Schools, clubs and robotics courses need a strong base on which to build a vehicle. Wheeled kits stop at door sills and carpet edges, and light plastic ones break under a battery and an arm. They need a metal tracked chassis that drives, turns on the spot and reports how far each side has run. Buyers add their own battery, motor bridges and controller, using M3 hardware. Their supply gives 9 V, and each bridge channel can pass 5 A.

The chassis runs indoors on hard floor and carpet, among dust and grit. Pupils repair it with hand tools, so a damaged stretch of track must be replaceable without buying a new track. A shorter chassis is to follow and should reuse the side structure and running gear.

| Need | Target or limit |
|---|---|
| Yearly volume | 1,000 |
| Load on the deck | 5 kg |
| Overall length x width x height | at most 620 x 330 x 120 mm |
| Mass without the buyer's equipment | at most 4.5 kg |
| Mounting area | at least 150 x 250 mm |
| Top speed, unloaded, at 9 V | at least 0.35 m/s |
| Slope with full load, continuous | 20 degrees |
| Turn on the spot with full load | hard floor continuously; carpet in short spells |
| Square-edged sill to climb | 30 mm |
| Clearance under the body | at least 18 mm |
| Current per bridge channel, stalled | at most 5 A |
| Distance feedback | steps of 1 mm or finer |
| Track repair | hand tools, short stretches |
| Shorter version | reuses side structure and running gear |
| Factory cost | at most 170 euros, without packing |

## Design

**What the floor asks of the drives**

I allow 3.8 kg for the chassis. With 5 kg on the deck, the weight is 8.8 x 9.81 = 86 N. On a 20 degree slope that pulls back with 30 N, and I add 10% of the weight for rolling: 38 N in all.

Turning is harder. The ground run is 395 mm long and the tracks are 247 mm apart. At a grip of 0.5, each track must pull 0.5 x 86 x 395 / (4 x 247) = 17 N, plus 4 N of rolling. Carpet, at a grip of 1, takes about 39 N a track.

The most weight falls on one road wheel when the chassis balances on an edge and two wheels carry everything: 43 N each.

**Two small motors on each track**

The sprocket has 20 teeth at 7.8 mm pitch, so its pitch radius is 24.9 mm and one turn moves the track 156 mm. A 25 mm gear motor at 150 rpm gives 0.39 m/s. It is rated at 0.3 N m, stalls at 0.9 N m and draws 4.5 A stalled.

One such motor a side would need 39 N x 24.9 mm = 0.97 N m on carpet, which is beyond stall. One larger motor equal to two of these would draw 9 A stalled, over the 5 A channel limit. Two motors a side need 0.27 N m each on hard floor and 0.48 N m on carpet. The track ties them together, so both must get the same command.

**Sprockets away from the knocks**

A sprocket at the nose would have more track round it, but every sill would strike an overhung gearbox shaft. I put plain idlers at the nose and tail, and the sprockets in the upper run, 320 mm apart. The price is a wrap of only 9 degrees, half a tooth. Each flank is therefore an arc about the neighbouring seat, so it pushes along the link instead of lifting it. The tips reach 3 mm past the pins, 56 mm across.

The sprocket has no outer bearing. At stall the tooth pull is 0.9 / 0.0249 = 36 N, acting 40 mm from the start of the shaft's flat if the outer disc takes it all. That is 1.45 N m on a section modulus of about 5.2 mm³, or 280 MPa before torsion. Shaft and front bearing need a life test.

An aluminium coupling, 10 mm across, carries both toothed discs. Two set screws bear on the shaft's flat.

**A frame from one blank**

I lay the chassis out on its back, as it is assembled. One long plate a side would be stiffer, but useless for the shorter version. Four half-length plates, two folded each way from one blank, serve both. They are 3 mm 5052 aluminium, with inner faces 188 mm apart. Opposed motors with their covers take 66 mm each and leave 56 mm between them.

The deck is also 3 mm 5052, 180 x 292 mm, held to the plates by eight M3 screws. At this volume both are laser-cut, which needs no press tool.

The highest frame load is a jammed track with both motors stalled: 72 N of tension turning 138 degrees round the idler, or 2 x 72 x sin 69 = 135 N. I estimate the plate at 0.8 of yield beside the idler's slot, still to be tested.

**Twenty light wheels, all alike**

A solid aluminium wheel of 47 x 22 mm weighs 103 g; twenty would take 2.1 kg of the 4.5 kg allowed. I use two 2.5 mm discs on three brass standoffs, round a turned hub with two 684 ball bearings. Idlers and road wheels are the same wheel. That makes 40,000 discs a year, enough to pay for a stamping tool, and the cost aim decides it. The sprocket discs, at 4,000 of each kind, stay on the laser.

Each wheel runs on a steel post, turned from 8 mm hexagon bar. The bar's flats remain as a foot for a spanner. The M4 screw at 1.2 N m clamps with about 1.2 / (0.2 x 0.004) = 1,500 N. With friction of 0.15 on two faces this holds 450 N, so the idler's 135 N cannot slide it along its slot.

**A track that comes apart**

A one-piece rubber belt has fewer pieces, but a tear means a new belt. Zinc links would weigh nearly five times as much as acetal ones of the same shape. I choose 150 moulded acetal links a side, joined by headed stainless pins. At 300,000 of each a year, moulding and cold heading suit the cost aim. The moulding needs side cores for the pin holes.

Tooth pockets are open right through, so the teeth push grit out. Guide horns have 0.7 mm of side play at the wheels and the teeth 0.9 mm, so the horns guide first.

Each idler moves 2.8 mm in its slot. The two on a side take up about 10 mm of track, more than one link, so once wear has used up the slots, removing a link leaves a usable setting.

**Counting at the fast end**

A 22-pole magnet with two Hall switches gives 44 edges a turn. On the sprocket that is 156 / 44 = 3.5 mm a step, too coarse. On the motor's rear shaft, ahead of the 75:1 gearbox, it is 0.05 mm. The board sits on the motor's back under a moulded polypropylene cap.

One six-way plug carries motor and encoder. Each lead is tied to the deck and passes through a 12 mm hole to the buyer's boards.

**Order of assembly and service**

1. Screw the plates to the deck, with both webs of a side clamped to a straight edge, and fit the ties.
2. Fit motors, caps and plugs, then the sprockets.
3. Slide the wheels in along the plates. One road wheel overlaps each sprocket by 1 mm in side view, so it goes on after the sprocket and comes off before it.
4. Pin the tracks on the bench, wrap them round, press in the last pins and set the idlers.

**Check against the brief**

- Volume: the processes suit 1,000 a year.
- Deck load: met. 49 N in the middle of a 100 mm strip, less its 12 mm hole, gives about 15 MPa. The worst place is the 9.4 mm strip outside an end slot: 49 x 98 / 4 / 14.1 = 85 MPa, under half of yield.
- Size: met, 558 x 291 x 106 mm with the idlers fully out.
- Mass: met by estimate, about 3.2 kg for all the pieces, to be weighed.
- Mounting area: met, 180 x 292 mm. The tie tips and the deck screws' heads stand up to 1.65 mm proud of the load face, so boards over them need spacers.
- Speed: not shown. The sum gives about 0.38 m/s, less than a tenth above the limit of 0.35 m/s. Rolling the chassis's own weight takes 3.7 N, or 0.023 of each motor's 0.9 N m, and slows the free 0.39 m/s by 3%. Drag in the track hinges is to be tested, and so is the spread of the motors' free speed. If they cost more than the 0.03 m/s to spare, the motors must be faster at the same torque.
- Slope: missed for a power cut, which lets the loaded chassis run back; the climb is to be tested. The drives have the force, 48 N at rated torque against 38 N, but the track needs a grip of tan 20 = 0.36, which hard acetal may not find on a smooth ramp. If it slips, the cleats must get rubber pads, which aren't drawn. Their grip must stay below about 0.57, or turning on hard floor exceeds the motors' rating.
- Turning: to be tested. Hard floor takes 0.27 of the rated 0.3 N m at a grip of 0.5 with the load centred, which leaves little for an offset load or hinge drag. Should these exceed the rating, stronger motors within the 5 A are needed. Carpet takes 0.48 N m, above the rating, so only in short spells.
- Sill: to be tested. The 32 degree nose ramp reaches 36 mm up.
- Clearance: met, 20.6 mm.
- Current: met, 4.5 A a channel. The buyer's pack must stand 18 A with all four stalled.
- Feedback: met, 0.05 mm of track travel; it cannot see the track slip on the floor.
- Track repair: met, link by link. The ground run's pins lie 16 mm clear of the plates' edge, so a hammer and pin punch reach them.
- Shorter version: to be tested. One plate of each hand, with the same wheels, drives and links, should make it, with a new deck and shorter tracks that I have not yet laid out.
- Cost: not costed, so the 170 euros are open until the pieces are priced and the assembly is timed.
- Dust and grit: open. The wheel bearings are shielded, but a seal for each gearbox's shaft must be worked out and run in grit.

Some weak spots remain. Each plate is held by one flange, so the frame gives under track pull; how far, and whether the teeth then still hold the track, must be calculated before release. There is no springing, no brake and no seal on the gearboxes.

The missing brake can't be left at that: if the power is cut on a 20 degree slope, up to 30 N, or 0.19 N m a motor, pulls the loaded chassis back, and it can run into someone. A safe stop on the slope is therefore missed. Before release, the chassis must get a relay for each motor, on the deck where the leads end, that switches the motor from its bridge to a short when the 9 V is lost; this slows the chassis to about 0.39 x 0.19 / 0.9 = 0.08 m/s. That is still no stop, so a brake to hold it must be designed too. The relay's coil can't simply share the bridges' supply: rolling at 0.39 m/s, the motors give back about 8.6 V, of which the bridges' diodes pass on about 7 V, and that can hold a 9 V relay in. Still to be worked out are a coil feed that the motors can't reach, to suit the buyer's switch, fuse and bridges, and the relays' type, wiring and place. Then the power must be cut on the slope in a trial, with the loaded chassis at rest and rolling. The model doesn't have these relays yet.

design.py (build123d, millimetres) builds the pieces and their assembly, and ends with product, the parts list, where each made piece names the folder of its shop programs. Its other words: bodies: what moves as one, the first standing still; joins: how the copies of a body hold; joints: a tree, each at 0 in the pose drawn; loops: pins that close a linkage; couples: gears, screws, belts and cables; rolls: how it runs on the floor; cables: drawn only; order: each copy with the way it comes from, and how far; show: about six seconds of the product at work; along: threaded on before the wire is fixed; yearly: how many are made in a year; spec: the ratings, loads, sizes and flows of such a product; drives: what moves each axis; tools: tool points with their payload; unit: two parts of one bought reducer or screw. Part 1 of 2:

FILE: design.py
"""Four-motor tracked chassis, lying on its back: x across, y along, road wheels uppermost."""

import math

from build123d import *


UP = (Align.CENTER, Align.CENTER, Align.MIN)
DOWN = (Align.CENTER, Align.CENTER, Align.MAX)
PLATE, SHEET = 3, 2.5  # deck and side plates; all discs
M3_HOLE, M4_HOLE = 3.2, 4.2
LEAD_IN = 0.3

# Layout. A rise is measured up from the sprockets' axes, a station outward from a side plate's inner face.
HALF_GAP = 94
SPROCKET_Y = 160
IDLER_Y, IDLER_RISE = 247.5, 15
ROAD_FIRST, ROAD_STEP, ROAD_RISE = 26.5, 57, 46.5
ROAD_Y = [ROAD_FIRST + k * ROAD_STEP for k in range(4)]
DECK_RISE = -24.5  # the face on which the flanges lie
TRACK_STATION = 29.5

# Track link: x across, y along the track, z outward from the line of the pins.
LINKS, PITCH, TRACK_W, TREAD_W = 150, 7.8, 44, 36.6
EYE_R, HINGE_GAP, WHEEL_PLAY = 2, 0.2, 0.03
FIXED_EYES = [(2.6, 6.8), (11.8, 20.2)]  # from and to on each half; these carry the pin, and the teeth push on the outer ones
FREE_EYES = [(0, 2.4), (7, 11.6)]  # these turn on the next link's pin, with side play enough for the track to shift 2 between idler and sprocket
LINK_IN, LINK_OUT, WING_Y, WING_TOP = -1.7, 3, 2.2, 1
HINGE_RANGE = (-43, 47)  # from straight, inward and outward, until two links meet
BAR_HALF = PITCH / 2 - EYE_R - HINGE_GAP
CLEAT_W, CLEAT_TOP, CLEAT_LEAN = 1.6, 4.6, 0.1
CLEAT_BACK = CLEAT_W - BAR_HALF
WINDOW_X, WINDOW_W = 9.3, 3
NOTCH_W, NOTCH_DEPTH = 3, 0.6  # three in the cleat: in the middle, and beside each window
RIB_X, RIB_W, RIB_TOP = (2.9, 6.3), 0.9, 3.5  # and one on each side of a tooth's pocket
POCKET_W, POCKET_TOP, POCKET_LEAD_IN = 4.3, 3.7, 0.4  # open behind the cleat, so that the tooth pushes dirt through; 0.9 of side play to the horns' 0.7
HORN_X, HORN_ROOT, HORN_TIP, HORN_H = 6.2, (3.2, 2 * BAR_HALF), (2, 2.4), 5
PIN_D, PIN_HEAD_D, PIN_HEAD_H, PIN_KNURL, KNURL_D, PIN_POINT = 2, 3, 0.7, 3, 2.25, (0.8, 0.4)  # straight knurl DIN 82 RAA 0.5, whose crests bite in the widest moulded bore
PIN_L = 2 * FIXED_EYES[-1][1]
FIXED_BORE, FREE_BORE, BORE_LEAD_IN = PIN_D + 0.05, PIN_D + 0.2, 0.2  # the knurl bites in one outer eye; a pin that was driven out goes back from the other side
FREE_BORE_Y = (PITCH + PIN_D - FREE_BORE) / 2  # set in by its play, so that a taut track has the sprocket's pitch

# Sprocket. The track wraps it by half a tooth only, so the teeth must not lift it. As on a chain wheel, each flank is an arc
# about the seat behind it: it pushes within 3 degrees of the track's line, and within 11 if the track has lifted by 1.
TEETH, SEAT_PLAY = 20, 0.2
PITCH_R = PITCH / 2 / math.sin(math.pi / TEETH)
SEAT_R = EYE_R + SEAT_PLAY
FLANK_R = PITCH - SEAT_R
TOOTH_TIP_R = 1.1
SPROCKET_SPAN, SPROCKET_BOLT_R, SPROCKET_WINDOW = 28, 10, (11.5, 18.5, 66)
POCKET_X = (SPROCKET_SPAN + SHEET) / 2
SPROCKET_IN = TRACK_STATION - SPROCKET_SPAN / 2 - SHEET
SPROCKET_OUT = TRACK_STATION + SPROCKET_SPAN / 2
COUPLING_D, COUPLING_FLAT, COUPLING_START = 10, 4, PLATE + 0.5  # the flat keys the inner disc
COUPLING_L = SPROCKET_OUT - COUPLING_START
COUPLING_PILOT_D, COUPLING_UNREAMED, COUPLING_THREAD_L, COUPLING_PLAY = 3.8, 0.2, 11, 0.2
FLAT_START = SPROCKET_IN - 0.5  # short of the inner disc, so that the end screw clamps the outer one
SET_SCREW_STATIONS, SET_SCREW_L = (6.5, 10.5), 4

# Road wheel and idler
WHEEL_D, WHEEL_SPAN, WHEEL_BOLT_R, WHEEL_WINDOW = 47, 17, 9.5, (11.5, 18.5, 72)
WHEEL_W = WHEEL_SPAN + 2 * SHEET
WHEEL_IN = TRACK_STATION - WHEEL_W / 2
INDEX_R, INDEX_D, WINDOW_CORNER = 17, 3, 1.3
STANDOFF_AF, STANDOFF_THREAD = 5, 7  # M3 hexagon standoffs
BEARING_BORE, BEARING_D, BEARING_W, BEARING_RING_D = 4, 9, 4, 5.6  # ball bearing 684ZZ
SHIELD_D, SHIELD_DEPTH = 7.8, 0.3  # set back, so that each shoulder touches one ring
HUB_D, HUB_BORE, SEAT_D = 13, 7.5, BEARING_D - 0.01  # the standoffs' corners pass the hub at any angle
SPIGOT_HOLE, SPIGOT_D, SPIGOT_L = 11, 10.9, SHEET + 0.05  # a slip fit, which leaves the bearing under it its clearance; the standoffs alone space the discs
POST_D, JOURNAL_D, END_FLOAT = 6, BEARING_BORE - 0.02, 0.2  # the end screw seats on the journal, and never loads the bearings
FOOT_AF, FOOT_T = 8, 3  # a spanner holds the post here, and it spreads the wheel's moment over the side plate
POST_L = WHEEL_IN - PLATE
JOURNAL_L = WHEEL_W + END_FLOAT
POST_THREAD_L, JOURNAL_THREAD_L = 7, 7

# Side plate: (y, rise, corner radius), from the tail's foot round to the nose's foot.
# The idler bends the nose to 0.3 of yield at rated torque, and to 0.8 at its slot if the track jams with both motors stalled.
TOP_RISE, TAIL_FOOT_Y, NOSE_FOOT_Y = 56, 58, 199
PLATE_CORNERS = [(TAIL_FOOT_Y, 21, 11), (14, 36.5, 10), (14, TOP_RISE, 9), (208, TOP_RISE, 10), (265, 11, 6.5), (NOSE_FOOT_Y, -3.5, 8)]
BEND_R, FLANGE_W, RELIEF, RELIEF_R = 4, 20, 2, 1.9
BEND_RISE = DECK_RISE + BEND_R + PLATE
FLANGES = [(TAIL_FOOT_Y, 108), (149, NOSE_FOOT_Y)]
FIXING_X, FIXING_Y, SPARE_FIXING_Y = 81.5, (67, 96), (160, 189)
VENT_Y, VENT_STEP, VENT_RISE, VENT_L, VENT_W, VENT_LEAN = (105, 160, 211), 8, 26, 14, 2.8, 15
GRID_Y, GRID_RISE, GRID_STEP, GRID_D = 112.5, -6.5, (8, 7), 3
AXLE_SLOT_L, BOSS_HOLE = 8, 7.2
TENSION_SLOT_L = 7  # under the idler's screw head; a side's two slots take up 10 mm of track, more than a link

# Deck: holes and slots are given for the +x half.
DECK_W, DECK_L, DECK_CORNER = 180, 292, 6
LEAD_HOLE_D, LEAD_HOLE_Y = 12, (-84, 0, 84)
SLOT_W, END_SLOT_L, END_SLOT_Y = 3.2, 98, 135
CROSS_SLOT_X, CROSS_SLOT_L, CROSS_SLOT_Y = 47, 34, (67, 96)
CORNER_SLOT_AT, CORNER_SLOT_L, CORNER_SLOT_ANGLE = (69.5, 123.5), 27, 48
CORNER_HOLE_AT = (80.5, 138)
TIE_HOLES = {-1: (12, -100), 1: (15, 104)}  # front and rear
DECK_HOLES = [*TIE_HOLES.values(), (15, 67), (70, 96), (70, 67), (14, 0), (49, 0), *[(x, -67) for x in (12, 31, 49, 59.5, 70)], (30, -121)]

# 25 mm gear motor: the face lies on z = 0, the shaft points to +z, the socket to +x.
GEARBOX_D, GEARBOX_L, CAN_D, CAN_L = 25, 23, 24.4, 30.8
GEARBOX_PLATES, GEAR_ROOM_D, ARMATURE_ROOM_D, ARMATURE_D, CAN_ENDS = (5, 3), 23, 16.6, 16, 2
BOSS_D, BOSS_H, MOTOR_SCREW_R, MOTOR_THREAD_L = 7, 2.5, 8.5, 4.5
SHAFT_D, SHAFT_L, SHAFT_FLAT, SHAFT_FLAT_L, SHAFT_PLAY = 4, 12.5, 1.5, 8, 0.03
COUPLING_BORE_L = SHAFT_L - COUPLING_START  # the shaft's end bottoms in the coupling, which puts the teeth in line with the wheels
ROTOR_SHAFT_D, REAR_BOSS_D, REAR_BOSS_H = 2, 6.4, 1.7
CAN_NOTCH = (1.2, 3)  # two keys of the motor's end bell
TAB_R, TAB_SIZE = 9.15, (2, 0.4, 4.5)
GEAR_RATIO = 75  # 150 rpm free at 9 V, so the track runs 0.39 m/s
MOTOR_BACK = -GEARBOX_L - CAN_L

# Encoder: z runs away from the motor's back. Board, Hall switches, magnet, plug and lead
BOARD_D, BOARD_T, BOARD_HOLE, TAB_HOLE = 23.6, 1.6, 3, 2.3
BOARD_GAP = REAR_BOSS_H  # the board is soldered lying on the motor's rear boss
BOARD_TOP = BOARD_GAP + BOARD_T
TONGUE_L, TONGUE_W, LEGS_BELOW = 14.8, 17.2, 1
SOCKET_SIZE, SOCKET_PIN_BACK, SOCKET_PEG_AHEAD = (8.46, 15.94, 4.8), 10.38, 7.18  # Molex Nano-Fit 105313, 6 ways
SOCKET_PIN_X, SOCKET_PITCH, SOCKET_HOLE, PEG_HOLE = 5.5, 2.5, 1.2, 1.7
SOCKET_MOUTH = SOCKET_PIN_X + SOCKET_PIN_BACK
SOCKET_PINS = [(SOCKET_PIN_X, (2.5 - k) * SOCKET_PITCH) for k in range(6)]
SOCKET_PEGS = [(x + SOCKET_PEG_AHEAD, y) for x, y in (SOCKET_PINS[0], SOCKET_PINS[-1])]
PLUG_SIZE, PLUG_IN, PLUG_GRIP = (14, 14.8, 3.6), 6.5, 0.04  # Molex Nano-Fit 105307, a plain outline without its latch
HALL_R, HALL_ANGLES, HALL_SIZE, HALL_LEGS, HALL_PITCH, HALL_HOLE = 8.3, (135, 225), (1.5, 4, 3), 3.2, 1.27, 0.75
HALL_LEG_BACK = 0.2  # behind the middle of the body, whose marked face looks at the magnet
MAGNET_D, MAGNET_T, MAGNET_Z = 14, 2, 7  # 11 pole pairs, so that 90 degrees between the switches is quadrature
CAP_D, CAP_L, CAP_WALL, CAP_GRIP, CAP_EDGE_R = 27, 15.5, 1.5, 3.3, 0.8
CAP_BAND_D, CAP_BAND_L = 26.2, 2.6  # the step at its rim
BARB_GAP, CAP_SLOT_X = 0.3, 7.5
CAP_SLOT_W, LEDGE_Z = SOCKET_SIZE[1] + BARB_GAP, BOARD_TOP + 0.1  # the slot's sides hold the board's tongue down, and take the plug's force
CAP_BORE, CAP_ROOM_D, CAP_DRAFT = CAN_D + 0.15, BOARD_D + 0.3, 0.75
BARB_CATCH, BARB_W, BARB_LAND = 0.4, 4, (1.2, BOARD_GAP - 0.15)  # three barbs snap under the board; spreading the slot frees them
CORE_D, CORE_PITCH, LEAD_BEND, LEAD_DROP_X = 1.3, 1.35, 6, 2.3  # six loose cores of 22 AWG, bundled two wide and three high
TIE_BASE, TIE_HEAD, TIE_LOOP, TIE_BARB, TIE_SLIT = (7, 1), 3, (4.4, 0.9, 2.5), (3.8, 1.5), 1.4  # a push-mount cable tie grips each lead
TIE_Z = TIE_HEAD + TIE_LOOP[0] / 2

AXIS_Z = PITCH_R + CLEAT_TOP
DECK_Z = AXIS_Z + DECK_RISE - PLATE
TRACK_X = HALF_GAP + TRACK_STATION
PAYLOAD_KG = 5
FRAMES = 3


def polar(r, degrees):
    return r * math.cos(math.radians(degrees)), r * math.sin(math.radians(degrees))


def heading(chord):
    return math.degrees(math.atan2(chord.imag, chord.real))


def both_sides(points):
    return [(side * x, y) for x, y in points for side in (-1, 1)]


def drill_point(d):
    return d / 2 / math.tan(math.radians(59))


# Frame


def deck_sketch():
    with BuildSketch() as deck:
        RectangleRounded(DECK_W, DECK_L, DECK_CORNER)
        with Locations(*[(0, y) for y in LEAD_HOLE_Y]):
            Circle(LEAD_HOLE_D / 2, mode=Mode.SUBTRACT)
        with Locations(*both_sides(DECK_HOLES)):
            Circle(M3_HOLE / 2, mode=Mode.SUBTRACT)
        with Locations(*both_sides([(CROSS_SLOT_X, y) for y in CROSS_SLOT_Y])):
            SlotOverall(CROSS_SLOT_L, SLOT_W, mode=Mode.SUBTRACT)
        for end in (-1, 1):
            with Locations((0, end * END_SLOT_Y)):
                SlotOverall(END_SLOT_L, SLOT_W, mode=Mode.SUBTRACT)
            with Locations(*both_sides([(FIXING_X, end * y) for y in FIXING_Y] + [(CORNER_HOLE_AT[0], end * CORNER_HOLE_AT[1])])):
                Circle(M3_HOLE / 2, mode=Mode.SUBTRACT)
            for side in (-1, 1):
                with Locations((side * CORNER_SLOT_AT[0], end * CORNER_SLOT_AT[1])):
                    SlotOverall(CORNER_SLOT_L, SLOT_W, rotation=-side * end * CORNER_SLOT_ANGLE, mode=Mode.SUBTRACT)
    return deck.sketch


def make_deck():
    with BuildPart() as deck:
        extrude(deck_sketch(), amount=PLATE)
    return deck.part


def web_sketch():
    """The upright part of a side plate, in (y, rise)."""
    with BuildSketch() as web:
        Polygon((NOSE_FOOT_Y, BEND_RISE), *[corner[:2] for corner in reversed(PLATE_CORNERS)], (TAIL_FOOT_Y, BEND_RISE), align=None)
        for y, rise, radius in PLATE_CORNERS:
            fillet(web.vertices().sort_by_distance((y, rise, 0))[0], radius)
        with Locations(((FLANGES[0][1] + FLANGES[1][0]) / 2, BEND_RISE)):  # relief between the flanges
            RectangleRounded(FLANGES[1][0] - FLANGES[0][1], 2 * RELIEF, RELIEF_R, mode=Mode.SUBTRACT)
        with Locations(*[(y, ROAD_RISE) for y in ROAD_Y[1:]]):
            Circle(M4_HOLE / 2, mode=Mode.SUBTRACT)
        with Locations((IDLER_Y, IDLER_RISE)):
            SlotOverall(TENSION_SLOT_L, M4_HOLE, mode=Mode.SUBTRACT)
        with Locations((ROAD_Y[0], ROAD_RISE)):
            SlotOverall(AXLE_SLOT_L, M4_HOLE, mode=Mode.SUBTRACT)
        with Locations((SPROCKET_Y, 0)):
            Circle(BOSS_HOLE / 2, mode=Mode.SUBTRACT)
            with PolarLocations(MOTOR_SCREW_R, 2):
                Circle(M3_HOLE / 2, mode=Mode.SUBTRACT)
        with Locations(*[(y, VENT_RISE) for y in VENT_Y]), GridLocations(VENT_STEP, 0, 3, 1):
            SlotOverall(VENT_L, VENT_W, rotation=90 + VENT_LEAN, mode=Mode.SUBTRACT)
        with Locations((GRID_Y, GRID_RISE)), GridLocations(*GRID_STEP, 6, 2):
            Circle(GRID_D / 2, mode=Mode.SUBTRACT)
    return web.sketch


def make_side_plate_a():
    """The web stands on x = 0 to PLATE, and the flanges turn toward -x."""
    with BuildPart() as plate:
        extrude(Plane.YZ * web_sketch(), amount=PLATE, dir=(1, 0, 0))
        for start, end in FLANGES:
            with BuildSketch(Plane.XZ.offset(-start)):
                with Locations((-BEND_R, BEND_RISE)):
                    Circle(BEND_R + PLATE)
                    Circle(BEND_R, mode=Mode.SUBTRACT)
                    Rectangle(BEND_R + PLATE, BEND_R + PLATE, align=(Align.MIN, Align.MAX), mode=Mode.INTERSECT)
                with Locations((-BEND_R, DECK_RISE)):
                    Rectangle(FLANGE_W - BEND_R - PLATE, PLATE, align=(Align.MAX, Align.MIN))
            extrude(amount=start - end)
        with Locations(*[(FIXING_X - HALF_GAP, y, DECK_RISE) for y in FIXING_Y + SPARE_FIXING_Y]):
            Cylinder(M3_HOLE / 2, PLATE, align=UP, mode=Mode.SUBTRACT)
    return plate.part


def make_side_plate_b():
    with BuildPart() as plate:
        add(mirror(make_side_plate_a(), about=Plane.XZ, mode=Mode.PRIVATE))
    return plate.part


# Wheels and sprockets


def disc_openings(bolt_r, window):
    """Three screw holes, three windows between them, and the index hole that lines a pair of discs up."""
    inner, outer, angle = window
    with BuildSketch() as pane:
        Circle(outer)
        Circle(inner, mode=Mode.SUBTRACT)
        Polygon((0, 0), polar(2 * outer, -angle / 2), polar(2 * outer, angle / 2), align=None, mode=Mode.INTERSECT)
        fillet([v for v in pane.vertices() if abs(v.Y) > 1], WINDOW_CORNER)
    with BuildSketch() as openings:
        with PolarLocations(0, 3):
            add(pane.sketch)
        with PolarLocations(bolt_r, 3, start_angle=60):
            Circle(M3_HOLE / 2)
        with Locations((-INDEX_R, 0)):
            Circle(INDEX_D / 2)
    return openings.sketch


def make_wheel_disc():
    openings = disc_openings(WHEEL_BOLT_R, WHEEL_WINDOW)
    with BuildPart() as disc:
        with BuildSketch():
            Circle(WHEEL_D / 2)
            Circle(SPIGOT_HOLE / 2, mode=Mode.SUBTRACT)
            add(openings, mode=Mode.SUBTRACT)
        extrude(amount=SHEET)
    return disc.part


def toothed_sketch():
    """A tooth stands on +x, between two seats for the links' eyes."""
    step = 360 / TEETH
    behind = Vector(polar(PITCH_R, -step / 2))
    tip_centre = Vector(behind.X + math.sqrt((FLANK_R - TOOTH_TIP_R) ** 2 - (PITCH / 2) ** 2), 0)
    root, shoulder = behind + (0, FLANK_R), behind + (tip_centre - behind).normalized() * FLANK_R
    with BuildLine() as tooth:
        RadiusArc((root.X, -root.Y), (shoulder.X, -shoulder.Y), -FLANK_R)
        RadiusArc((shoulder.X, -shoulder.Y), shoulder, -TOOTH_TIP_R)
        RadiusArc(shoulder, root, -FLANK_R)
        RadiusArc(root, Vector(root.X, -root.Y).rotate(Axis.Z, step), SEAT_R)
    openings = disc_openings(SPROCKET_BOLT_R, SPROCKET_WINDOW)
    with BuildSketch() as disc:
        make_face([edge.rotate(Axis.Z, k * step) for k in range(TEETH) for edge in tooth.edges()])
        add(openings, mode=Mode.SUBTRACT)
    return disc.sketch


def make_outer_sprocket_disc():
    with BuildPart() as disc:
        extrude(toothed_sketch(), amount=SHEET)
        Hole(M4_HOLE / 2)
    return disc.part


def make_inner_sprocket_disc():
    with BuildPart() as disc:
        extrude(toothed_sketch(), amount=SHEET)
        with BuildSketch():  # keys on the coupling's flat
            Circle((COUPLING_D + COUPLING_PLAY) / 2)
            with Locations((COUPLING_FLAT + COUPLING_PLAY / 2, 0)):
                Rectangle(COUPLING_D, COUPLING_D, align=(Align.MIN, Align.CENTER), mode=Mode.SUBTRACT)
        extrude(amount=SHEET, mode=Mode.SUBTRACT)
    return disc.part


def tapped_hole(d, pitch, depth):
    """A blind thread from z = 0 upward, with three pitches of drilled run-out and the point."""
    core, drilled = tap_drill(d, pitch), depth + 3 * pitch
    with BuildPart() as hole:
        with BuildSketch(Plane.XZ):
            Polygon((0, 0), (d / 2, 0), (d / 2, depth), (core / 2, depth), (core / 2, drilled), (0, drilled + drill_point(core)), align=None)
        revolve(axis=Axis.Z)
    return hole.part


def tap_drill(d, pitch):
    return round(d - pitch, 2)


def make_coupling():
    bore, pilot, reamed = SHAFT_D / 2, COUPLING_PILOT_D / 2, COUPLING_BORE_L - COUPLING_UNREAMED
    thread = tapped_hole(4, 0.7, COUPLING_THREAD_L)
    with BuildPart() as coupling:
        Cylinder(COUPLING_D / 2, COUPLING_L, align=UP)
        chamfer(coupling.edges().filter_by(GeomType.CIRCLE), LEAD_IN)
        with BuildSketch(Plane.XZ):  # reamed for the motor's 4 mm shaft, with a flat floor
            Polygon((0, 0), (bore + LEAD_IN, 0), (bore, LEAD_IN), (bore, reamed), (pilot, reamed), (pilot, COUPLING_BORE_L), (0, COUPLING_BORE_L), align=None)
        revolve(axis=Axis.Z, mode=Mode.SUBTRACT)
        with Locations(Pos(0, 0, COUPLING_L) * Rot(180, 0, 0)):
            add(thread, mode=Mode.SUBTRACT)
        with Locations((COUPLING_FLAT, 0, FLAT_START - COUPLING_START)):
            Box(COUPLING_D, COUPLING_D, COUPLING_L, align=(Align.MIN, Align.CENTER, Align.MIN), mode=Mode.SUBTRACT)
        with Locations(*[(0, 0, station - COUPLING_START) for station in SET_SCREW_STATIONS]):
            Cylinder(3 / 2, COUPLING_D, rotation=(0, 90, 0), align=UP, mode=Mode.SUBTRACT)
    return coupling.part


def make_wheel_hub():
    """Two seats for 684 bearings, and a spigot for each disc; its shoulders shut it in between the discs."""
    seat, spigot = SEAT_D / 2, SPIGOT_D / 2
    half = [(HUB_BORE / 2, BEARING_W), (seat, BEARING_W), (seat, LEAD_IN), (seat + LEAD_IN, 0), (spigot - LEAD_IN, 0), (spigot, LEAD_IN), (spigot, SPIGOT_L), (HUB_D / 2, SPIGOT_L)]
    with BuildPart() as hub:
        with BuildSketch(Plane.XZ):
            Polygon(*half, *[(r, WHEEL_W - z) for r, z in reversed(half)], align=None)
        revolve(axis=Axis.Z)
    return hub.part


def make_axle_post():
    root, tip = tapped_hole(4, 0.7, POST_THREAD_L), tapped_hole(2.5, 0.45, JOURNAL_THREAD_L)
    with BuildPart() as post:
        with BuildSketch():
            RegularPolygon(FOOT_AF / 2, 6, major_radius=False)
        extrude(amount=FOOT_T)
        Cylinder(POST_D / 2, POST_L, align=UP)
        with Locations((0, 0, POST_L)):
            Cylinder(JOURNAL_D / 2, JOURNAL_L, align=UP)
        chamfer(post.edges().sort_by(Axis.Z)[-1], LEAD_IN)
        add(root, mode=Mode.SUBTRACT)
        with Locations(Pos(0, 0, POST_L + JOURNAL_L) * Rot(180, 0, 0)):
            add(tip, mode=Mode.SUBTRACT)
    return post.part


# Track


def tooth_pocket():
    """Bares the outer eye for a tooth, runs out behind the cleat, and widens at its mouth."""
    eye, wall, mouth = -PITCH / 2, POCKET_W / 2, POCKET_W / 2 + POCKET_LEAD_IN
    with BuildPart() as pocket:
        with BuildSketch(Plane.YZ.offset(POCKET_X)):
            with BuildLine():
                Polyline((eye + EYE_R, 0), (-BAR_HALF - CLEAT_LEAN, POCKET_TOP), (BAR_HALF, POCKET_TOP), (BAR_HALF, -EYE_R), (eye, -EYE_R))
                CenterArc((eye, 0), EYE_R, -90, 90)
            make_face()
        extrude(amount=POCKET_W, both=True)
        with BuildSketch(Plane.XZ), Locations((POCKET_X, 0)):
            half = [(mouth, -EYE_R), (mouth, LINK_IN), (wall, 0), (wall, POCKET_TOP)]
            Polygon(*half, *[(-x, z) for x, z in reversed(half)], align=None)
        extrude(amount=PITCH, both=True, mode=Mode.INTERSECT)
    return pocket.part


def pin_holes():
    """Half of the link's two bores; the pin enters by a chamfer."""
    fixed, edge = FIXED_BORE / 2, PIN_L / 2
    with BuildPart() as holes:
        with BuildSketch(), Locations((0, -PITCH / 2)):
            Polygon((0, 0), (edge, 0), (edge, fixed + BORE_LEAD_IN), (edge - BORE_LEAD_IN, fixed), (0, fixed), align=None)
        revolve(axis=Axis((0, -PITCH / 2, 0), (1, 0, 0)))
        with Locations((0, FREE_BORE_Y)):
            Cylinder(FREE_BORE / 2, edge, rotation=(0, 90, 0), align=UP)
    return holes.part


def make_track_link():
    hinge, wing_root, edge, height = PITCH / 2, PIN_L / 2, TRACK_W / 2, LINK_OUT - LINK_IN
    pocket, holes = tooth_pocket(), pin_holes()
    with BuildPart() as link:
        with Locations((0, -BAR_HALF, LINK_IN)):  # the cross bar
            Box(wing_root, 2 * BAR_HALF, height, align=Align.MIN)
        with Locations((wing_root, -WING_Y, LINK_IN)):  # the wing at the track's edge shields the pin's head
            Box(edge - wing_root, BAR_HALF + WING_Y, height, align=Align.MIN)
        for way, eyes in ((-1, FIXED_EYES), (1, FREE_EYES)):
            for start, end in eyes:
                with BuildSketch(Plane.YZ.offset(start)):
                    with Locations((way * hinge, 0)):
                        Circle(EYE_R)
                    with Locations((way * hinge / 2, LINK_IN)):
                        Rectangle(hinge, height, align=(Align.CENTER, Align.MIN))
                extrude(amount=end - start)
        with BuildSketch(Plane.YZ):  # the cleat
            Polygon((-BAR_HALF, LINK_OUT), (CLEAT_BACK, LINK_OUT), (CLEAT_BACK - CLEAT_LEAN, CLEAT_TOP), (CLEAT_LEAN - BAR_HALF, CLEAT_TOP), align=None)
        extrude(amount=edge)
        for x in (*RIB_X, *[POCKET_X + side * (POCKET_W + RIB_W) / 2 for side in (-1, 1)]):
            with BuildSketch(Plane.YZ.offset(x)):
                Polygon((CLEAT_BACK - CLEAT_LEAN, LINK_OUT), (BAR_HALF, LINK_OUT), (BAR_HALF - CLEAT_LEAN, RIB_TOP), (CLEAT_BACK - CLEAT_LEAN, CLEAT_TOP), align=None)
            extrude(amount=RIB_W / 2, both=True)
        with BuildSketch(Plane.XZ):  # the tread slopes down to the wing, and the cleat is notched
            Polygon((TREAD_W / 2, CLEAT_TOP), (edge, WING_TOP), (edge, CLEAT_TOP), align=None)
            with Locations((0, CLEAT_TOP), (WINDOW_X, CLEAT_TOP)):
                Trapezoid(NOTCH_W, NOTCH_DEPTH, 45, rotation=180, align=(Align.CENTER, Align.MIN))
        extrude(amount=PITCH, both=True, mode=Mode.SUBTRACT)
        for size, z in ((HORN_ROOT, LINK_IN), (HORN_TIP, LINK_IN - HORN_H)):  # a horn guides the inner face of each wheel disc
            with BuildSketch(Plane.XY.offset(z)), Locations((HORN_X, 0)):
                Rectangle(*size)
        loft()
        with Locations((WINDOW_X, CLEAT_BACK)):
            Box(WINDOW_W, hinge - EYE_R - CLEAT_BACK, 2 * CLEAT_TOP, align=(Align.CENTER, Align.MIN, Align.CENTER), mode=Mode.SUBTRACT)
        add([pocket, holes], mode=Mode.SUBTRACT)
        mirror(about=Plane.YZ)
    return link.part


def pin_profile():
    """In (radius, z), from the point over the knurl to the head."""
    shank, band, head = PIN_D / 2, KNURL_D / 2, PIN_HEAD_D / 2
    length, taper = PIN_POINT
    return [(0, -PIN_L), (shank - taper, -PIN_L), (shank, length - PIN_L), (shank, -PIN_KNURL), (band, LEAD_IN - PIN_KNURL), (band, 0), (head, 0), (head, PIN_HEAD_H), (0, PIN_HEAD_H)]


def make_track_pin():
    with BuildPart() as pin:
        with BuildSketch(Plane.XZ):
            Polygon(*pin_profile(), align=None)
        revolve(axis=Axis.Z)
    return pin.part


def track_loop():
    """The taut line of the pins in (y, rise): from under the rear sprocket forward, round idlers and road wheels, and back."""
    rim = WHEEL_D / 2 + EYE_R + WHEEL_PLAY
    half = [(-SPROCKET_Y, 0, PITCH_R), (-IDLER_Y, IDLER_RISE, rim), (-ROAD_Y[-1], ROAD_RISE, rim)]
    wheels = [(Vector(y, rise), r) for y, rise, r in half + [(-y, rise, r) for y, rise, r in reversed(half)]]
    runs = []
    for (a, ra), (b, rb) in zip(wheels[-1:] + wheels, wheels):
        outward = (b - a).normalized().rotate(Axis.Z, math.degrees(math.acos((ra - rb) / (b - a).length)))
        runs.append((a + outward * ra, b + outward * rb))
    points = [runs[0][0]]
    for (start, end), (onward, _) in zip(runs, runs[1:] + runs[:1]):
        points += Edge.make_tangent_arc(end, end - start, onward).positions([k / 60 for k in range(61)])
    return [complex(p.X, p.Y) for p in points + points[1:2]]


def pin_line(shift=0):
    """The pins as y + rise j, spaced evenly round the loop, with the track run on by shift."""
    loop, spacing = track_loop(), PITCH
    for _ in range(4):
        pins, k = [loop[0] - shift], 0
        while len(pins) <= LINKS:
            while abs(loop[k + 1] - pins[-1]) < spacing:
                k += 1
            along = (loop[k + 1] - loop[k]) / abs(loop[k + 1] - loop[k])
            off = (pins[-1] - loop[k]) / along
            pins.append(loop[k] + along * (off.real + math.sqrt(spacing**2 - off.imag**2)))
        spacing += (pins[-1] - pins[0]).real / LINKS
    return pins


def link_place(side, pin, onward):
    """A link whose fixed eyes sit on pin, and whose free eyes reach on to the next."""
    return Pos(side * TRACK_X, pin.real, AXIS_Z + pin.imag) * Rot(heading(onward - pin), 0, 0) * Pos(0, PITCH / 2, 0)


# Drive


def make_motor_case():
    front, back = GEARBOX_PLATES
    with BuildPart() as case:
        Cylinder(GEARBOX_D / 2, GEARBOX_L, align=DOWN)
        with Locations((0, 0, -GEARBOX_L)):
            Cylinder(CAN_D / 2, CAN_L, align=DOWN)
        chamfer(case.edges().filter_by(GeomType.CIRCLE).filter_by(lambda rim: rim.radius > GEARBOX_D / 2 - 0.1), 0.25)
        for z in (-2, back - GEARBOX_L):  # seams between the gearbox's sleeve and its end plates
            with Locations((0, 0, z)):
                Torus(GEARBOX_D / 2, 0.2, mode=Mode.SUBTRACT)
        with Locations((0, 0, -GEARBOX_L - 1.6)), PolarLocations(CAN_D / 2, 4, start_angle=45):  # the can's crimps
            Box(1, 2.4, 1.6, mode=Mode.SUBTRACT)
        with Locations((0, 0, MOTOR_BACK + CAP_GRIP)), PolarLocations(CAN_D / 2, 2, start_angle=90):
            Box(1, *CAN_NOTCH, align=UP, mode=Mode.SUBTRACT)
        Cylinder(BOSS_D / 2, BOSS_H, align=UP)
        with Locations((0, 0, MOTOR_BACK)):
            Cylinder(REAR_BOSS_D / 2, REAR_BOSS_H, align=DOWN)
            with Locations((0, -TAB_R), (0, TAB_R)):
                Box(*TAB_SIZE, align=DOWN)
        with Locations((0, 0, -front)):
            Cylinder(GEAR_ROOM_D / 2, GEARBOX_L - front - back, align=DOWN, mode=Mode.SUBTRACT)
        with Locations((0, 0, -GEARBOX_L - CAN_ENDS)):
            Cylinder(ARMATURE_ROOM_D / 2, CAN_L - 2 * CAN_ENDS, align=DOWN, mode=Mode.SUBTRACT)
        Cylinder(SHAFT_D / 2, 2 * front, mode=Mode.SUBTRACT)
        Cylinder(ROTOR_SHAFT_D / 2 + SHAFT_PLAY, 2 * CAN_L, align=DOWN, mode=Mode.SUBTRACT)
        with PolarLocations(MOTOR_SCREW_R, 2):
            Cylinder(3 / 2, MOTOR_THREAD_L, align=DOWN, mode=Mode.SUBTRACT)
    return case.part


def make_motor_shaft():
    """The output shaft with the gear train's last wheel, whose teeth aren't drawn."""
    front = GEARBOX_PLATES[0]
    with BuildPart() as shaft:
        with Locations((0, 0, SHAFT_L)):
            Cylinder((SHAFT_D - SHAFT_PLAY) / 2, SHAFT_L + GEARBOX_L - 2 * front + 1, align=DOWN)
        chamfer(shaft.edges().sort_by(Axis.Z)[-1], LEAD_IN)
        with Locations((0, 0, -front - SHAFT_PLAY)):
            Cylinder(6, 3, align=DOWN)
        with Locations((SHAFT_FLAT, 0, SHAFT_L)):
            Box(SHAFT_D, SHAFT_D, SHAFT_FLAT_L, align=(Align.MIN, Align.CENTER, Align.MAX), mode=Mode.SUBTRACT)
    return shaft.part


def make_motor_rotor():
    """From the pinion back: shaft, armature, commutator, and the rear shaft for the encoder."""
    pinion, tail = 2 * GEARBOX_PLATES[0] - GEARBOX_L - 1.3, MOTOR_BACK - MAGNET_Z - MAGNET_T
    with BuildPart() as rotor:
        for d, top, bottom in (
            (ROTOR_SHAFT_D, pinion, tail),
            (4.5, pinion, GEARBOX_PLATES[1] - GEARBOX_L + SHAFT_PLAY),
            (ARMATURE_D, -GEARBOX_L - 2 * CAN_ENDS, MOTOR_BACK + 4 * CAN_ENDS),
            (5, MOTOR_BACK + 4 * CAN_ENDS, MOTOR_BACK + CAN_ENDS + SHAFT_PLAY),
        ):
            with Locations((0, 0, top)):
                Cylinder(d / 2, top - bottom, align=DOWN)
    return rotor.part


def hall_legs(angle):
    return [tuple(Vector(HALL_R + HALL_LEG_BACK, k * HALL_PITCH).rotate(Axis.Z, angle))[:2] for k in (-1, 0, 1)]


def make_encoder_board():
    holes = [(TAB_HOLE, [(0, -TAB_R), (0, TAB_R)]), (SOCKET_HOLE, SOCKET_PINS), (PEG_HOLE, SOCKET_PEGS), *[(HALL_HOLE, hall_legs(a)) for a in HALL_ANGLES]]
    with BuildPart() as board:
        with BuildSketch():
            Circle(BOARD_D / 2)
            Rectangle(TONGUE_L, TONGUE_W, align=(Align.MIN, Align.CENTER))
            Circle(BOARD_HOLE / 2, mode=Mode.SUBTRACT)
            for d, places in holes:
                with Locations(*places):
                    Circle(d / 2, mode=Mode.SUBTRACT)
        extrude(amount=BOARD_T)
    return board.part


def make_encoder_socket():
    depth, width, height = SOCKET_SIZE
    pin, below = 0.6, BOARD_T + LEGS_BELOW
    with BuildPart() as socket:
        with Locations((SOCKET_MOUTH, 0, 0)):
            Box(depth, width, height, align=(Align.MAX, Align.CENTER, Align.MIN))
        with Locations((SOCKET_MOUTH, 0, height / 2)):
            Box(PLUG_IN, PLUG_SIZE[1] - PLUG_GRIP, PLUG_SIZE[2], align=(Align.MAX, Align.CENTER, Align.CENTER), mode=Mode.SUBTRACT)
            Box(PLUG_IN, SOCKET_PITCH, height / 2, align=(Align.MAX, Align.CENTER, Align.MIN), mode=Mode.SUBTRACT)  # keyway
        with Locations(*[(x, y, height / 2) for x, y in SOCKET_PINS]):
            Box(pin, pin, height / 2 + below, align=DOWN)
            Box(SOCKET_PIN_BACK - depth, pin, pin, align=(Align.MIN, Align.CENTER, Align.MAX))
        with Locations(*SOCKET_PEGS):
            Cylinder(PEG_HOLE / 2 - 0.05, below, align=DOWN)
    return socket.part


def make_lead_plug():
    with BuildPart() as plug:
        with Locations((SOCKET_MOUTH - PLUG_IN, 0, SOCKET_SIZE[2] / 2)):
            Box(*PLUG_SIZE, align=(Align.MIN, Align.CENTER, Align.CENTER))
            Box(PLUG_SIZE[0], SOCKET_PITCH - 0.2, SOCKET_SIZE[2] / 2, align=(Align.MIN, Align.CENTER, Align.MIN))  # key
    return plug.part


def make_hall_switch():
    with BuildPart() as hall:
        with Locations((0, 0, HALL_LEGS)):
            Box(*HALL_SIZE, align=UP)
            with Locations((HALL_LEG_BACK, 0)), GridLocations(0, HALL_PITCH, 1, 3):
                Box(0.4, 0.4, HALL_LEGS + BOARD_T + LEGS_BELOW, align=DOWN)
    return hall.part


def make_encoder_magnet():
    with BuildPart() as magnet:
        Cylinder(MAGNET_D / 2, MAGNET_T, align=UP)
        Hole(ROTOR_SHAFT_D / 2 - 0.01)
    return magnet.part


def cap_outside():
    slope, body_l = math.tan(math.radians(CAP_DRAFT)), CAP_L - CAP_BAND_L
    with BuildPart() as body:
        with Locations((0, 0, CAP_BAND_L - CAP_GRIP)):
            Cone(CAP_D / 2, CAP_D / 2 - body_l * slope, body_l, align=UP)
            Cylinder(CAP_BAND_D / 2, CAP_BAND_L, align=DOWN)
        fillet(body.edges().sort_by(Axis.Z)[-1], CAP_EDGE_R)
    return body.part


def barb(edge):
    """In (outward, z), under a board whose edge lies so far out: a lead-in, a land and a square ledge."""
    tip = edge - BARB_CATCH
    return [(edge + BARB_GAP, 0), *[(tip, z) for z in BARB_LAND], (edge + BARB_GAP, BARB_LAND[1])]


def cap_room():
    bore, room, roof = CAP_BORE / 2, CAP_ROOM_D / 2, CAP_L - CAP_GRIP - CAP_WALL
    slope = math.tan(math.radians(CAP_DRAFT))
    with BuildPart() as body:
        with BuildSketch(Plane.XZ):
            Polygon((0, -CAP_GRIP), (bore + LEAD_IN, -CAP_GRIP), (bore + CAP_GRIP * slope, 2 * LEAD_IN - CAP_GRIP), (bore, 0), (room + BOARD_GAP * slope, 0), (room - (roof - BOARD_GAP) * slope, roof), (0, roof), align=None)
        revolve(axis=Axis.Z)
        with BuildSketch(Plane.XZ):
            Polygon(*[(-r, z) for r, z in barb(BOARD_D / 2)], align=None)
        extrude(amount=BARB_W / 2, both=True, mode=Mode.SUBTRACT)
    return body.part


def cap_slot(reach=CAP_D):
    """Open from rim to roof, so that the cap slides on past the socket and the plug's latch stays free."""
    groove = TONGUE_W / 2 + BARB_GAP
    half = [(groove + LEAD_IN, -CAP_GRIP), *barb(TONGUE_W / 2), (groove, LEDGE_Z), (CAP_SLOT_W / 2, LEDGE_Z), (CAP_SLOT_W / 2, CAP_L - CAP_GRIP)]
    with BuildPart() as body:
        with BuildSketch(Plane.YZ.offset(CAP_SLOT_X)):
            Polygon(*half, *[(-y, z) for y, z in reversed(half)], align=None)
        extrude(amount=reach - CAP_SLOT_X)
    return body.part


def make_encoder_cap():
    """Its skirt centres on the can, and its shoulder, at z = 0, stops on the motor's back."""
    outside, room, slot = cap_outside(), cap_room(), cap_slot()
    with BuildPart() as cap:
        add(outside)
        add([room, slot], mode=Mode.SUBTRACT)
    return cap.part


# Standard parts


def standoff(length):
    with BuildPart() as part:
        with BuildSketch():
            RegularPolygon(STANDOFF_AF / 2, 6, major_radius=False, rotation=30)
        extrude(amount=length)
        with Locations((0, 0, 0), (0, 0, length - STANDOFF_THREAD)):
            Cylinder(3 / 2, STANDOFF_THREAD, align=UP, mode=Mode.SUBTRACT)
    return part.part


def bearing_ring(bore, outside, shields=False):
    with BuildPart() as ring:
        Cylinder(outside / 2, BEARING_W, align=UP)
        Hole(bore / 2)
        if shields:
            with Locations((0, 0, 0), (0, 0, BEARING_W - SHIELD_DEPTH)):
                Cylinder(SHIELD_D / 2, SHIELD_DEPTH, align=UP, mode=Mode.SUBTRACT)
    return ring.part


def hex_socket(key, top, depth):
    with BuildSketch(Plane.XY.offset(top - depth)) as socket:
        RegularPolygon(key / 2, 6, major_radius=False)
    return extrude(socket.sketch, amount=depth, mode=Mode.PRIVATE)


def screw(d, length, head_d, head_h, edge, key):
    with BuildPart() as part:
        Cylinder(head_d / 2, head_h, align=UP)
        fillet(part.edges().sort_by(Axis.Z)[-1], edge)
        Cylinder(d / 2, length, align=DOWN)
        add(hex_socket(key, head_h, 0.55 * head_h), mode=Mode.SUBTRACT)
    return part.part


def set_screw():
    with BuildPart() as part:
        Cylinder(3 / 2, SET_SCREW_L, align=DOWN)
        add(hex_socket(1.5, 0, 1.5), mode=Mode.SUBTRACT)
    return part.part


def lock_nut():
    with BuildPart() as part:
        with BuildSketch():
            RegularPolygon(5.5 / 2, 6, major_radius=False)
        extrude(amount=2.4)
        Cylinder(5.2 / 2, 4, align=UP)
        fillet(part.edges().sort_by(Axis.Z)[-1], 0.4)
        Hole(3 / 2)
    return part.part


def cable_tie():
    """Drawn tight round a lead along x; its split stem snaps into a hole of the deck."""
    (base_d, base_t), (bore, strap_t, strap_w), (barb_d, barb_l) = TIE_BASE, TIE_LOOP, TIE_BARB
    with BuildPart() as part:
        Cylinder(base_d / 2, base_t, align=UP)
        Box(bore, bore, TIE_HEAD, align=UP)
        with BuildSketch(Plane.YZ), Locations((0, TIE_Z)):
            Circle(bore / 2 + strap_t)
        extrude(amount=strap_w / 2, both=True)
        with Locations((0, 0, TIE_Z + 0.05)):
            Cylinder(bore / 2, base_d, rotation=(0, 90, 0), mode=Mode.SUBTRACT)
        Cylinder(3 / 2, PLATE, align=DOWN)
        with Locations((0, 0, -PLATE)):
            Cone(barb_d / 2 - barb_l / 2, barb_d / 2, barb_l, align=DOWN)
        with Locations((0, 0, base_t / 2)):
            Box(TIE_SLIT, barb_d, 2 * PLATE, align=DOWN, mode=Mode.SUBTRACT)
    return part.part


# Places. On an axis, z points outward from the side plate's inner face and x along the chassis.

SIDES = {"left": -1, "right": 1}
ENDS = {"front": -1, "rear": 1}
FLIP = Rot(180, 0, 0)
PINS = pin_line()
SPACING = abs(PINS[1] - PINS[0])
RUN_LINKS = round(2 * SPROCKET_Y / SPACING)  # from one sprocket to the other


def axis_place(side, y, rise, toward):
    return Plane((side * HALF_GAP, y, AXIS_Z + rise), x_dir=(0, *toward), z_dir=(side, 0, 0)).location


def sprocket_place(side, end):
    """Turned so that the nearest pin lies in a gap."""
    gap = min((pin - end * SPROCKET_Y for pin in PINS), key=abs)
    return axis_place(side, end * SPROCKET_Y, 0, polar(1, heading(gap) + 180 + 180 / TEETH))


def tie_place(side, end, drop):
    """In its hole, with x toward the lead hole."""
    hole = Vector(side * TIE_HOLES[end][0], TIE_HOLES[end][1])
    return Plane(hole + (0, 0, DECK_Z + PLATE), x_dir=drop - hole, z_dir=(0, 0, 1)).location


DRIVES = {f"{s} {e}": (side, end) for s, side in SIDES.items() for e, end in ENDS.items()}
WHEELS = {
    f"{corner} {name}": (side, end * y, rise)
    for corner, (side, end) in DRIVES.items()
    for name, y, rise in [("idler", IDLER_Y, IDLER_RISE), *[(f"road wheel {k + 1}", y, ROAD_RISE) for k, y in enumerate(reversed(ROAD_Y))]]
}
motors = [axis_place(side, end * SPROCKET_Y, 0, (-end, 0)) for side, end in DRIVES.values()]
encoders = [motor * Pos(0, 0, MOTOR_BACK) * FLIP for motor in motors]
sprockets = [sprocket_place(side, end) for side, end in DRIVES.values()]
axles = [axis_place(*place, polar(1, 47 * k)) for k, place in enumerate(WHEELS.values())]
wheels = [axle * Pos(0, 0, WHEEL_IN) for axle in axles]
bearings = [wheel * Pos(0, 0, z) for wheel in wheels for z in (0, WHEEL_W - BEARING_W)]
fixings = [Pos(side * FIXING_X, end * y, DECK_Z) for side, end in DRIVES.values() for y in FIXING_Y]
drops = [Vector(side * LEAD_DROP_X, end * LEAD_HOLE_Y[-1]) for side, end in DRIVES.values()]  # where each lead passes the deck
ties = [tie_place(side, end, drop) for (side, end), drop in zip(DRIVES.values(), drops)]
links = [link_place(side, PINS[k], PINS[k + 1]) for side in SIDES.values() for k in range(LINKS)]


def bolt_circle(r, z):
    return [Rot(0, 0, angle) * Pos(r, 0, z) for angle in (60, 180, 300)]

if __name__ == "__main__":
    plate_a, plate_b, wheel_disc, hub, post = make_side_plate_a(), make_side_plate_b(), make_wheel_disc(), make_wheel_hub(), make_axle_post()
    inner_disc, outer_disc, coupling = make_inner_sprocket_disc(), make_outer_sprocket_disc(), make_coupling()
    case, shaft, rotor, magnet, cap = make_motor_case(), make_motor_shaft(), make_motor_rotor(), make_encoder_magnet(), make_encoder_cap()
    board, socket, plug, hall = make_encoder_board(), make_encoder_socket(), make_lead_plug(), make_hall_switch()
    link, pin = make_track_link(), make_track_pin()
    short_standoff, long_standoff = standoff(WHEEL_SPAN), standoff(SPROCKET_SPAN)
    inner_ring, outer_ring = bearing_ring(BEARING_BORE, BEARING_RING_D), bearing_ring(BEARING_RING_D + 0.1, BEARING_D, shields=True)
    m3_cap, m4_cap, m4_long = screw(3, 8, 5.5, 3, 0.3, 2.5), screw(4, 8, 7, 4, 0.4, 3), screw(4, 12, 7, 4, 0.4, 3)
    end_screw, motor_screw, deck_screw = screw(2.5, 6, 4.7, 1.5, 1.1, 1.5), screw(3, 6, 5.7, 1.65, 1.3, 2), screw(3, 12, 5.7, 1.65, 1.3, 2)
    grub, m3_nut, tie = set_screw(), lock_nut(), cable_tie()
    assembly = Compound(children=[
        Pos(0, 0, DECK_Z) * make_deck(),  # Deck-1
        *[Rot(0, 0, turn) * Pos(HALF_GAP, 0, AXIS_Z) * plate_a for turn in (180, 0)],  # Side plate A
        *[Rot(0, 0, turn) * Pos(HALF_GAP, 0, AXIS_Z) * plate_b for turn in (180, 0)],  # Side plate B
        *[at * FLIP * deck_screw for at in fixings],  # Deck screw
        *[at * Pos(0, 0, 2 * PLATE) * m3_nut for at in fixings],  # Deck nut
        *[at * tie for at in ties],  # Lead tie
        *[at * case for at in motors],  # Motor case
        *[at * shaft for at in sprockets],  # Motor shaft
        *[at * rotor for at in motors],  # Motor rotor
        *[at * Pos(x, 0, PLATE) * motor_screw for at in motors for x in (-MOTOR_SCREW_R, MOTOR_SCREW_R)],  # Motor screw
        *[at * Pos(0, 0, BOARD_GAP) * board for at in encoders],  # Encoder board
        *[at * Pos(0, 0, BOARD_TOP) * socket for at in encoders],  # Encoder socket
        *[at * Pos(0, 0, BOARD_TOP) * plug for at in encoders],  # Lead plug
        *[at * Rot(0, 0, angle) * Pos(HALL_R, 0, BOARD_TOP) * hall for at in encoders for angle in HALL_ANGLES],  # Hall switch
        *[at * Pos(0, 0, MAGNET_Z) * magnet for at in encoders],  # Encoder magnet
        *[at * cap for at in encoders],  # Encoder cap
        *[at * Pos(0, 0, COUPLING_START) * coupling for at in sprockets],  # Coupling
        *[at * Pos(SHAFT_FLAT + SET_SCREW_L, 0, z) * Rot(0, 90, 0) * grub for at in sprockets for z in SET_SCREW_STATIONS],  # Set screw
        *[at * Pos(0, 0, SPROCKET_IN) * inner_disc for at in sprockets],  # Inner sprocket disc
        *[at * Pos(0, 0, SPROCKET_OUT) * outer_disc for at in sprockets],  # Outer sprocket disc
        *[at * bolt * long_standoff for at in sprockets for bolt in bolt_circle(SPROCKET_BOLT_R, SPROCKET_IN + SHEET)],  # Sprocket standoff
        *[at * bolt * FLIP * m3_cap for at in sprockets for bolt in bolt_circle(SPROCKET_BOLT_R, SPROCKET_IN)],  # Sprocket inner screw
        *[at * bolt * m3_cap for at in sprockets for bolt in bolt_circle(SPROCKET_BOLT_R, SPROCKET_OUT + SHEET)],  # Sprocket outer screw
        *[at * Pos(0, 0, SPROCKET_OUT + SHEET) * m4_long for at in sprockets],  # Coupling screw
        *[at * Pos(0, 0, PLATE) * post for at in axles],  # Axle post
        *[at * FLIP * m4_cap for at in axles],  # Axle screw
        *[at * Pos(0, 0, JOURNAL_L) * end_screw for at in wheels],  # Axle end screw
        *[at * hub for at in wheels],  # Wheel hub
        *[at * inner_ring for at in bearings],  # Bearing inner ring
        *[at * outer_ring for at in bearings],  # Bearing outer ring
        *[at * Pos(0, 0, z) * wheel_disc for at in wheels for z in (0, WHEEL_W - SHEET)],  # Wheel disc
        *[at * bolt * short_standoff for at in wheels for bolt in bolt_circle(WHEEL_BOLT_R, SHEET)],  # Wheel standoff
        *[at * bolt * FLIP * m3_cap for at in wheels for bolt in bolt_circle(WHEEL_BOLT_R, 0)],  # Wheel inner screw
        *[at * bolt * m3_cap for at in wheels for bolt in bolt_circle(WHEEL_BOLT_R, WHEEL_W)],  # Wheel outer screw
        *[at * link for at in links],  # Track link
        *[at * Pos(0, -PITCH / 2, 0) * Rot(0, math.copysign(90, at.position.X), 0) * Pos(0, 0, PIN_L / 2) * pin for at in links],  # Track pin
    ])


def copies(piece, index, each=1):
    """The names of the copies that belong to one motor, wheel or track."""
    return [f"{piece}-{index * each + k + 1}" for k in range(each)]


def one(piece, index):
    return f"{piece}-{index + 1}"


def thread(d, pitch, start, end):
    return {"male": False, "d": d, "pitch": pitch, "from": start, "to": end}


def standoff_entry(length, grams):
    ends = [thread(3, 0.5, [0, 0, 0], [0, 0, STANDOFF_THREAD]), thread(3, 0.5, [0, 0, length], [0, 0, length - STANDOFF_THREAD])]
    return {"bought": f"hexagon standoff M3 x {length}, female-female, 5 across flats, brass", "material": "brass", "finish": "brass", "grams": grams, "threads": ends}


def put(names, way, travel):
    return {"put": names, "from": list(way), "travel": travel}


def way(place, x, y, z):
    return [round(v, 6) for v in (place * Pos(x, y, z)).position - place.position]


def motor_steps(k):
    back, out = way(motors[k], 0, 0, -1), way(motors[k], 0, 0, 1)
    return [
        {"group": f"motor {k}", "steps": [
            {"put": [one("Encoder board", k)]},
            put([one("Encoder socket", k), *copies("Hall switch", k, 2)], back, 10),
            put([one("Motor case", k), one("Motor shaft", k), one("Motor rotor", k)], out, 20),
            put([one("Encoder magnet", k)], back, 10),
        ]},
        put([f"@motor {k}"], back, 15),
        put(copies("Motor screw", k, 2), out, 10),
        put([one("Encoder cap", k)], back, 20),
        put([one("Lead plug", k)], way(motors[k], 1, 0, 0), 12),
    ]


def sprocket_steps(k):
    back, out = way(sprockets[k], 0, 0, -1), way(sprockets[k], 0, 0, 1)
    return [
        {"group": f"sprocket {k}", "steps": [
            {"put": [one("Coupling", k)]},
            put([one("Inner sprocket disc", k)], out, 35),
            put(copies("Sprocket standoff", k, 3), out, 30),
            put(copies("Sprocket inner screw", k, 3), back, 15),
            put([one("Outer sprocket disc", k)], out, 10),
            put(copies("Sprocket outer screw", k, 3) + [one("Coupling screw", k)], out, 15),
        ]},
        put([f"@sprocket {k}"], out, 45),
        put(copies("Set screw", k, 2), way(sprockets[k], 1, 0, 0), 8),
    ]


def wheel_steps(k):
    back, out = way(axles[k], 0, 0, -1), way(axles[k], 0, 0, 1)
    inner, outer = zip(*[copies(piece, k, 2) for piece in ("Bearing inner ring", "Bearing outer ring", "Wheel disc")])
    return [
        {"group": f"wheel {k}", "steps": [
            {"put": [one("Wheel hub", k)]},
            put(list(inner[:2]), back, 6),
            put(list(outer[:2]), out, 6),
            put([inner[2]], back, 6),
            put(copies("Wheel standoff", k, 3), out, 22),
            put(copies("Wheel inner screw", k, 3), back, 10),
            put([outer[2]], out, 6),
            put(copies("Wheel outer screw", k, 3), out, 10),
            put([one("Axle post", k)], back, 25),
            put([one("Axle end screw", k)], out, 8),
        ]},
        put([f"@wheel {k}"], (0, 0, 1), 60),  # along the side plate, so that the wheel beside a sprocket goes in between its discs
        put([one("Axle screw", k)], back, 10),
    ]


def track_steps(k, side):
    chain, pins = copies("Track link", k, LINKS), copies("Track pin", k, LINKS)
    outward = [way(at, 0, 0, 1) for at in links[k * LINKS : (k + 1) * LINKS]]
    laid = [put([name], out, 10) for name, out in zip(chain, outward)]
    pinned = [put([name], (side, 0, 0), PIN_L + 2) for name in pins]
    return [laid[0], *[step for pair in zip(laid[1:], pinned[1:]) for step in pair], pinned[0]]


def pin_at(side, k):
    return [side * TRACK_X, PINS[k].real, AXIS_Z + PINS[k].imag]


# The links hang from the first one both ways, and meet half way round: (link, the link that it hangs on, their pin, sense).
HALF = LINKS // 2
CHAIN = [(k, k - 1, k, 1) for k in range(1, HALF)] + [(k - 1, k % LINKS, k % LINKS, -1) for k in range(LINKS, HALF, -1)]


def track_joints(name, side):
    """Each link's pin turns in the link before."""
    return [
        {"name": f"{name} link 1", "type": "slide", "on": "frame", "moves": f"{name} link 1", "at": pin_at(side, 0), "axis": [0, -1, 0], "range": [0, 2 * SPROCKET_Y - PITCH]},
        *[
            {"name": f"{name} link {k + 1}", "type": "hinge", "on": f"{name} link {on + 1}", "moves": f"{name} link {k + 1}", "at": pin_at(side, pin), "axis": [sense, 0, 0], "range": [limit - BENDS[0][pin] for limit in HINGE_RANGE], "limp": True}
            for k, on, pin, sense in CHAIN
        ],
    ]


def bends(pins):
    """The angle at each pin between its two links."""
    chords = [b - a for a, b in zip(pins, pins[1:])]
    return [heading(chord / before) for before, chord in zip(chords[-1:] + chords, chords)]


BENDS = [bends(pin_line(SPACING * f / FRAMES)) for f in range(FRAMES)]


def running(name, frame):
    whole, part = divmod(frame, FRAMES)
    travel = SPACING * frame / FRAMES
    return {
        **{f"{name} link {k + 1}": round(BENDS[part][(pin + whole) % LINKS] - BENDS[0][pin], 5) for k, _, pin, _ in CHAIN},
        f"{name} rear sprocket": -360 / TEETH * frame / FRAMES,
        **{wheel: -math.degrees(2 * travel / WHEEL_D) for wheel in WHEELS if wheel.startswith(name)},
    }


def hinge(name, place):
    return {"name": name, "type": "hinge", "on": "frame", "moves": name, "at": list(place.position), "axis": [1, 0, 0]}


def show():
    frames = [*range(TEETH * FRAMES), *range(TEETH * FRAMES, -1, -1)]
    poses = [{"roll": SPACING * f / FRAMES} | running("left", f) | running("right", f) for f in frames]
    return [{"move": {joint: value for joint, value in pose.items() if value != last[joint] or k == 0}, "seconds": 0.05, "steady": True} for k, (last, pose) in enumerate(zip(poses, poses[1:]))]


def core(k, number):
    """One core of a lead: from its contact in the plug through the tie, and down the middle of a lead hole to the buyer's driver."""
    row, column = divmod(number, 2)
    across, up = (column - 0.5) * CORE_PITCH, (1 - row) * CORE_PITCH
    contact = Pos(SOCKET_MOUTH - PLUG_IN + PLUG_SIZE[0], SOCKET_PINS[number][1] * way(encoders[k], 0, 1, 0)[2], BOARD_TOP + SOCKET_SIZE[2] / 2)
    reach = math.dist(tuple(ties[k].position)[:2], tuple(drops[k])[:2])
    route = [
        (-TIE_BASE[0] / 2, TIE_Z + up, (1, 0, 0)),
        (reach - LEAD_BEND, TIE_Z + up, (1, 0, 0)),
        (reach + up, TIE_Z - LEAD_BEND, (0, 0, -1)),
        (reach + up, -PLATE, (0, 0, -1)),
    ]
    through = [(encoders[k] * contact, way(encoders[k], 1, 0, 0)), *[(ties[k] * Pos(x, across, z), way(ties[k], *along)) for x, z, along in route]]
    return {"d": CORE_D, "finish": "light grey plastic", "through": [["frame", list(at.position), along] for at, along in through]}


GEAR_MOTOR = "gear motor 25 mm with spur gearbox 75:1, 9 V, 4.5 A stalled, 150 rpm, rear shaft"
SPROCKET_PIECES = {"Motor shaft": 1, "Coupling": 1, "Set screw": 2, "Inner sprocket disc": 1, "Outer sprocket disc": 1, "Sprocket standoff": 3, "Sprocket inner screw": 3, "Sprocket outer screw": 3, "Coupling screw": 1}
WHEEL_PIECES = {"Wheel hub": 1, "Bearing outer ring": 2, "Wheel disc": 2, "Wheel standoff": 3, "Wheel inner screw": 3, "Wheel outer screw": 3}
ANODISED = {"material": "aluminium 5052-H32", "finish": "aluminium"}

product = {
    "name": "Metal tracked tank chassis",
    "yearly": 1000,
    "pieces": {
        "Deck": {"folder": "deck", **ANODISED},
        "Side plate A": {"folder": "side_plate_a", **ANODISED},
        "Side plate B": {"folder": "side_plate_b", **ANODISED},
        "Wheel disc": {"folder": "wheel_disc", **ANODISED},
        "Inner sprocket disc": {"folder": "inner_sprocket_disc", **ANODISED},
        "Outer sprocket disc": {"folder": "outer_sprocket_disc", **ANODISED},
        "Coupling": {"folder": "coupling", "material": "aluminium 6061-T6", "finish": "aluminium"},
        "Wheel hub": {"folder": "wheel_hub", "material": "aluminium 6061-T6", "finish": "aluminium"},
        "Axle post": {"folder": "axle_post", "material": "free-cutting steel 11SMnPb30", "finish": "nickel"},
        "Track link": {"folder": "track_link", "material": "acetal (POM)", "finish": "black plastic"},
        "Track pin": {"folder": "track_pin", "material": "stainless steel 304", "finish": "stainless steel"},
        "Encoder cap": {"folder": "encoder_cap", "material": "PP", "finish": "black plastic"},
        "Encoder board": {"folder": "encoder_board", "material": "FR4", "finish": "green plastic"},
        "Motor case": {"bought": GEAR_MOTOR, "material": "steel", "finish": "zinc steel", "grams": 73, "threads": [thread(3, 0.5, [x, 0, 0], [x, 0, -MOTOR_THREAD_L]) for x in (-MOTOR_SCREW_R, MOTOR_SCREW_R)]},
        "Motor shaft": {"bought": GEAR_MOTOR, "material": "steel", "finish": "steel", "grams": 5},
        "Motor rotor": {"bought": GEAR_MOTOR, "material": "steel", "finish": "copper", "grams": 22},
        "Encoder magnet": {"bought": "encoder magnet of plastic-bonded ferrite 14 x 2, bore 2, 22 poles", "material": "ferrite", "finish": "#3a2c2a plastic", "grams": 1.2},
        "Hall switch": {"bought": "latching Hall switch A1220LUA, 3 to 24 V, 4 mA", "material": "plastic", "finish": "black plastic", "grams": 0.1},
        "Encoder socket": {"bought": "socket Molex Nano-Fit 105313, 6 ways, side entry, 6.5 A", "material": "PA6", "finish": "white plastic", "grams": 0.8},
        "Lead plug": {"bought": "plug Molex Nano-Fit 105307, 6 ways, 6.5 A, on a lead of loose cores", "material": "PA6", "finish": "white plastic", "grams": 1},
        "Lead tie": {"bought": "push-mount cable tie 2.5 x 100 with arrowhead for a 3.2 hole, nylon, 80 N", "material": "PA6", "finish": "light grey plastic", "grams": 0.2},
        "Bearing inner ring": {"bought": "BEARING 684"},
        "Bearing outer ring": {"bought": "BEARING 684"},
        "Wheel standoff": standoff_entry(WHEEL_SPAN, 2.55),
        "Sprocket standoff": standoff_entry(SPROCKET_SPAN, 4.55),
        **{f"{wheel} {face} screw": {"bought": "ISO4762 M3x8", "finish": "stainless steel"} for wheel in ("Wheel", "Sprocket") for face in ("inner", "outer")},
        "Axle screw": {"bought": "ISO4762 M4x8", "finish": "stainless steel"},
        "Axle end screw": {"bought": "ISO7380 M2.5x6", "finish": "stainless steel"},
        "Coupling screw": {"bought": "ISO4762 M4x12", "finish": "stainless steel"},
        "Set screw": {"bought": "ISO4026 M3x4", "finish": "blackened steel"},
        "Motor screw": {"bought": "ISO7380 M3x6", "finish": "stainless steel"},
        "Deck screw": {"bought": "ISO7380 M3x12", "finish": "stainless steel"},
        "Deck nut": {"bought": "ISO10511 M3", "finish": "stainless steel"},
    },
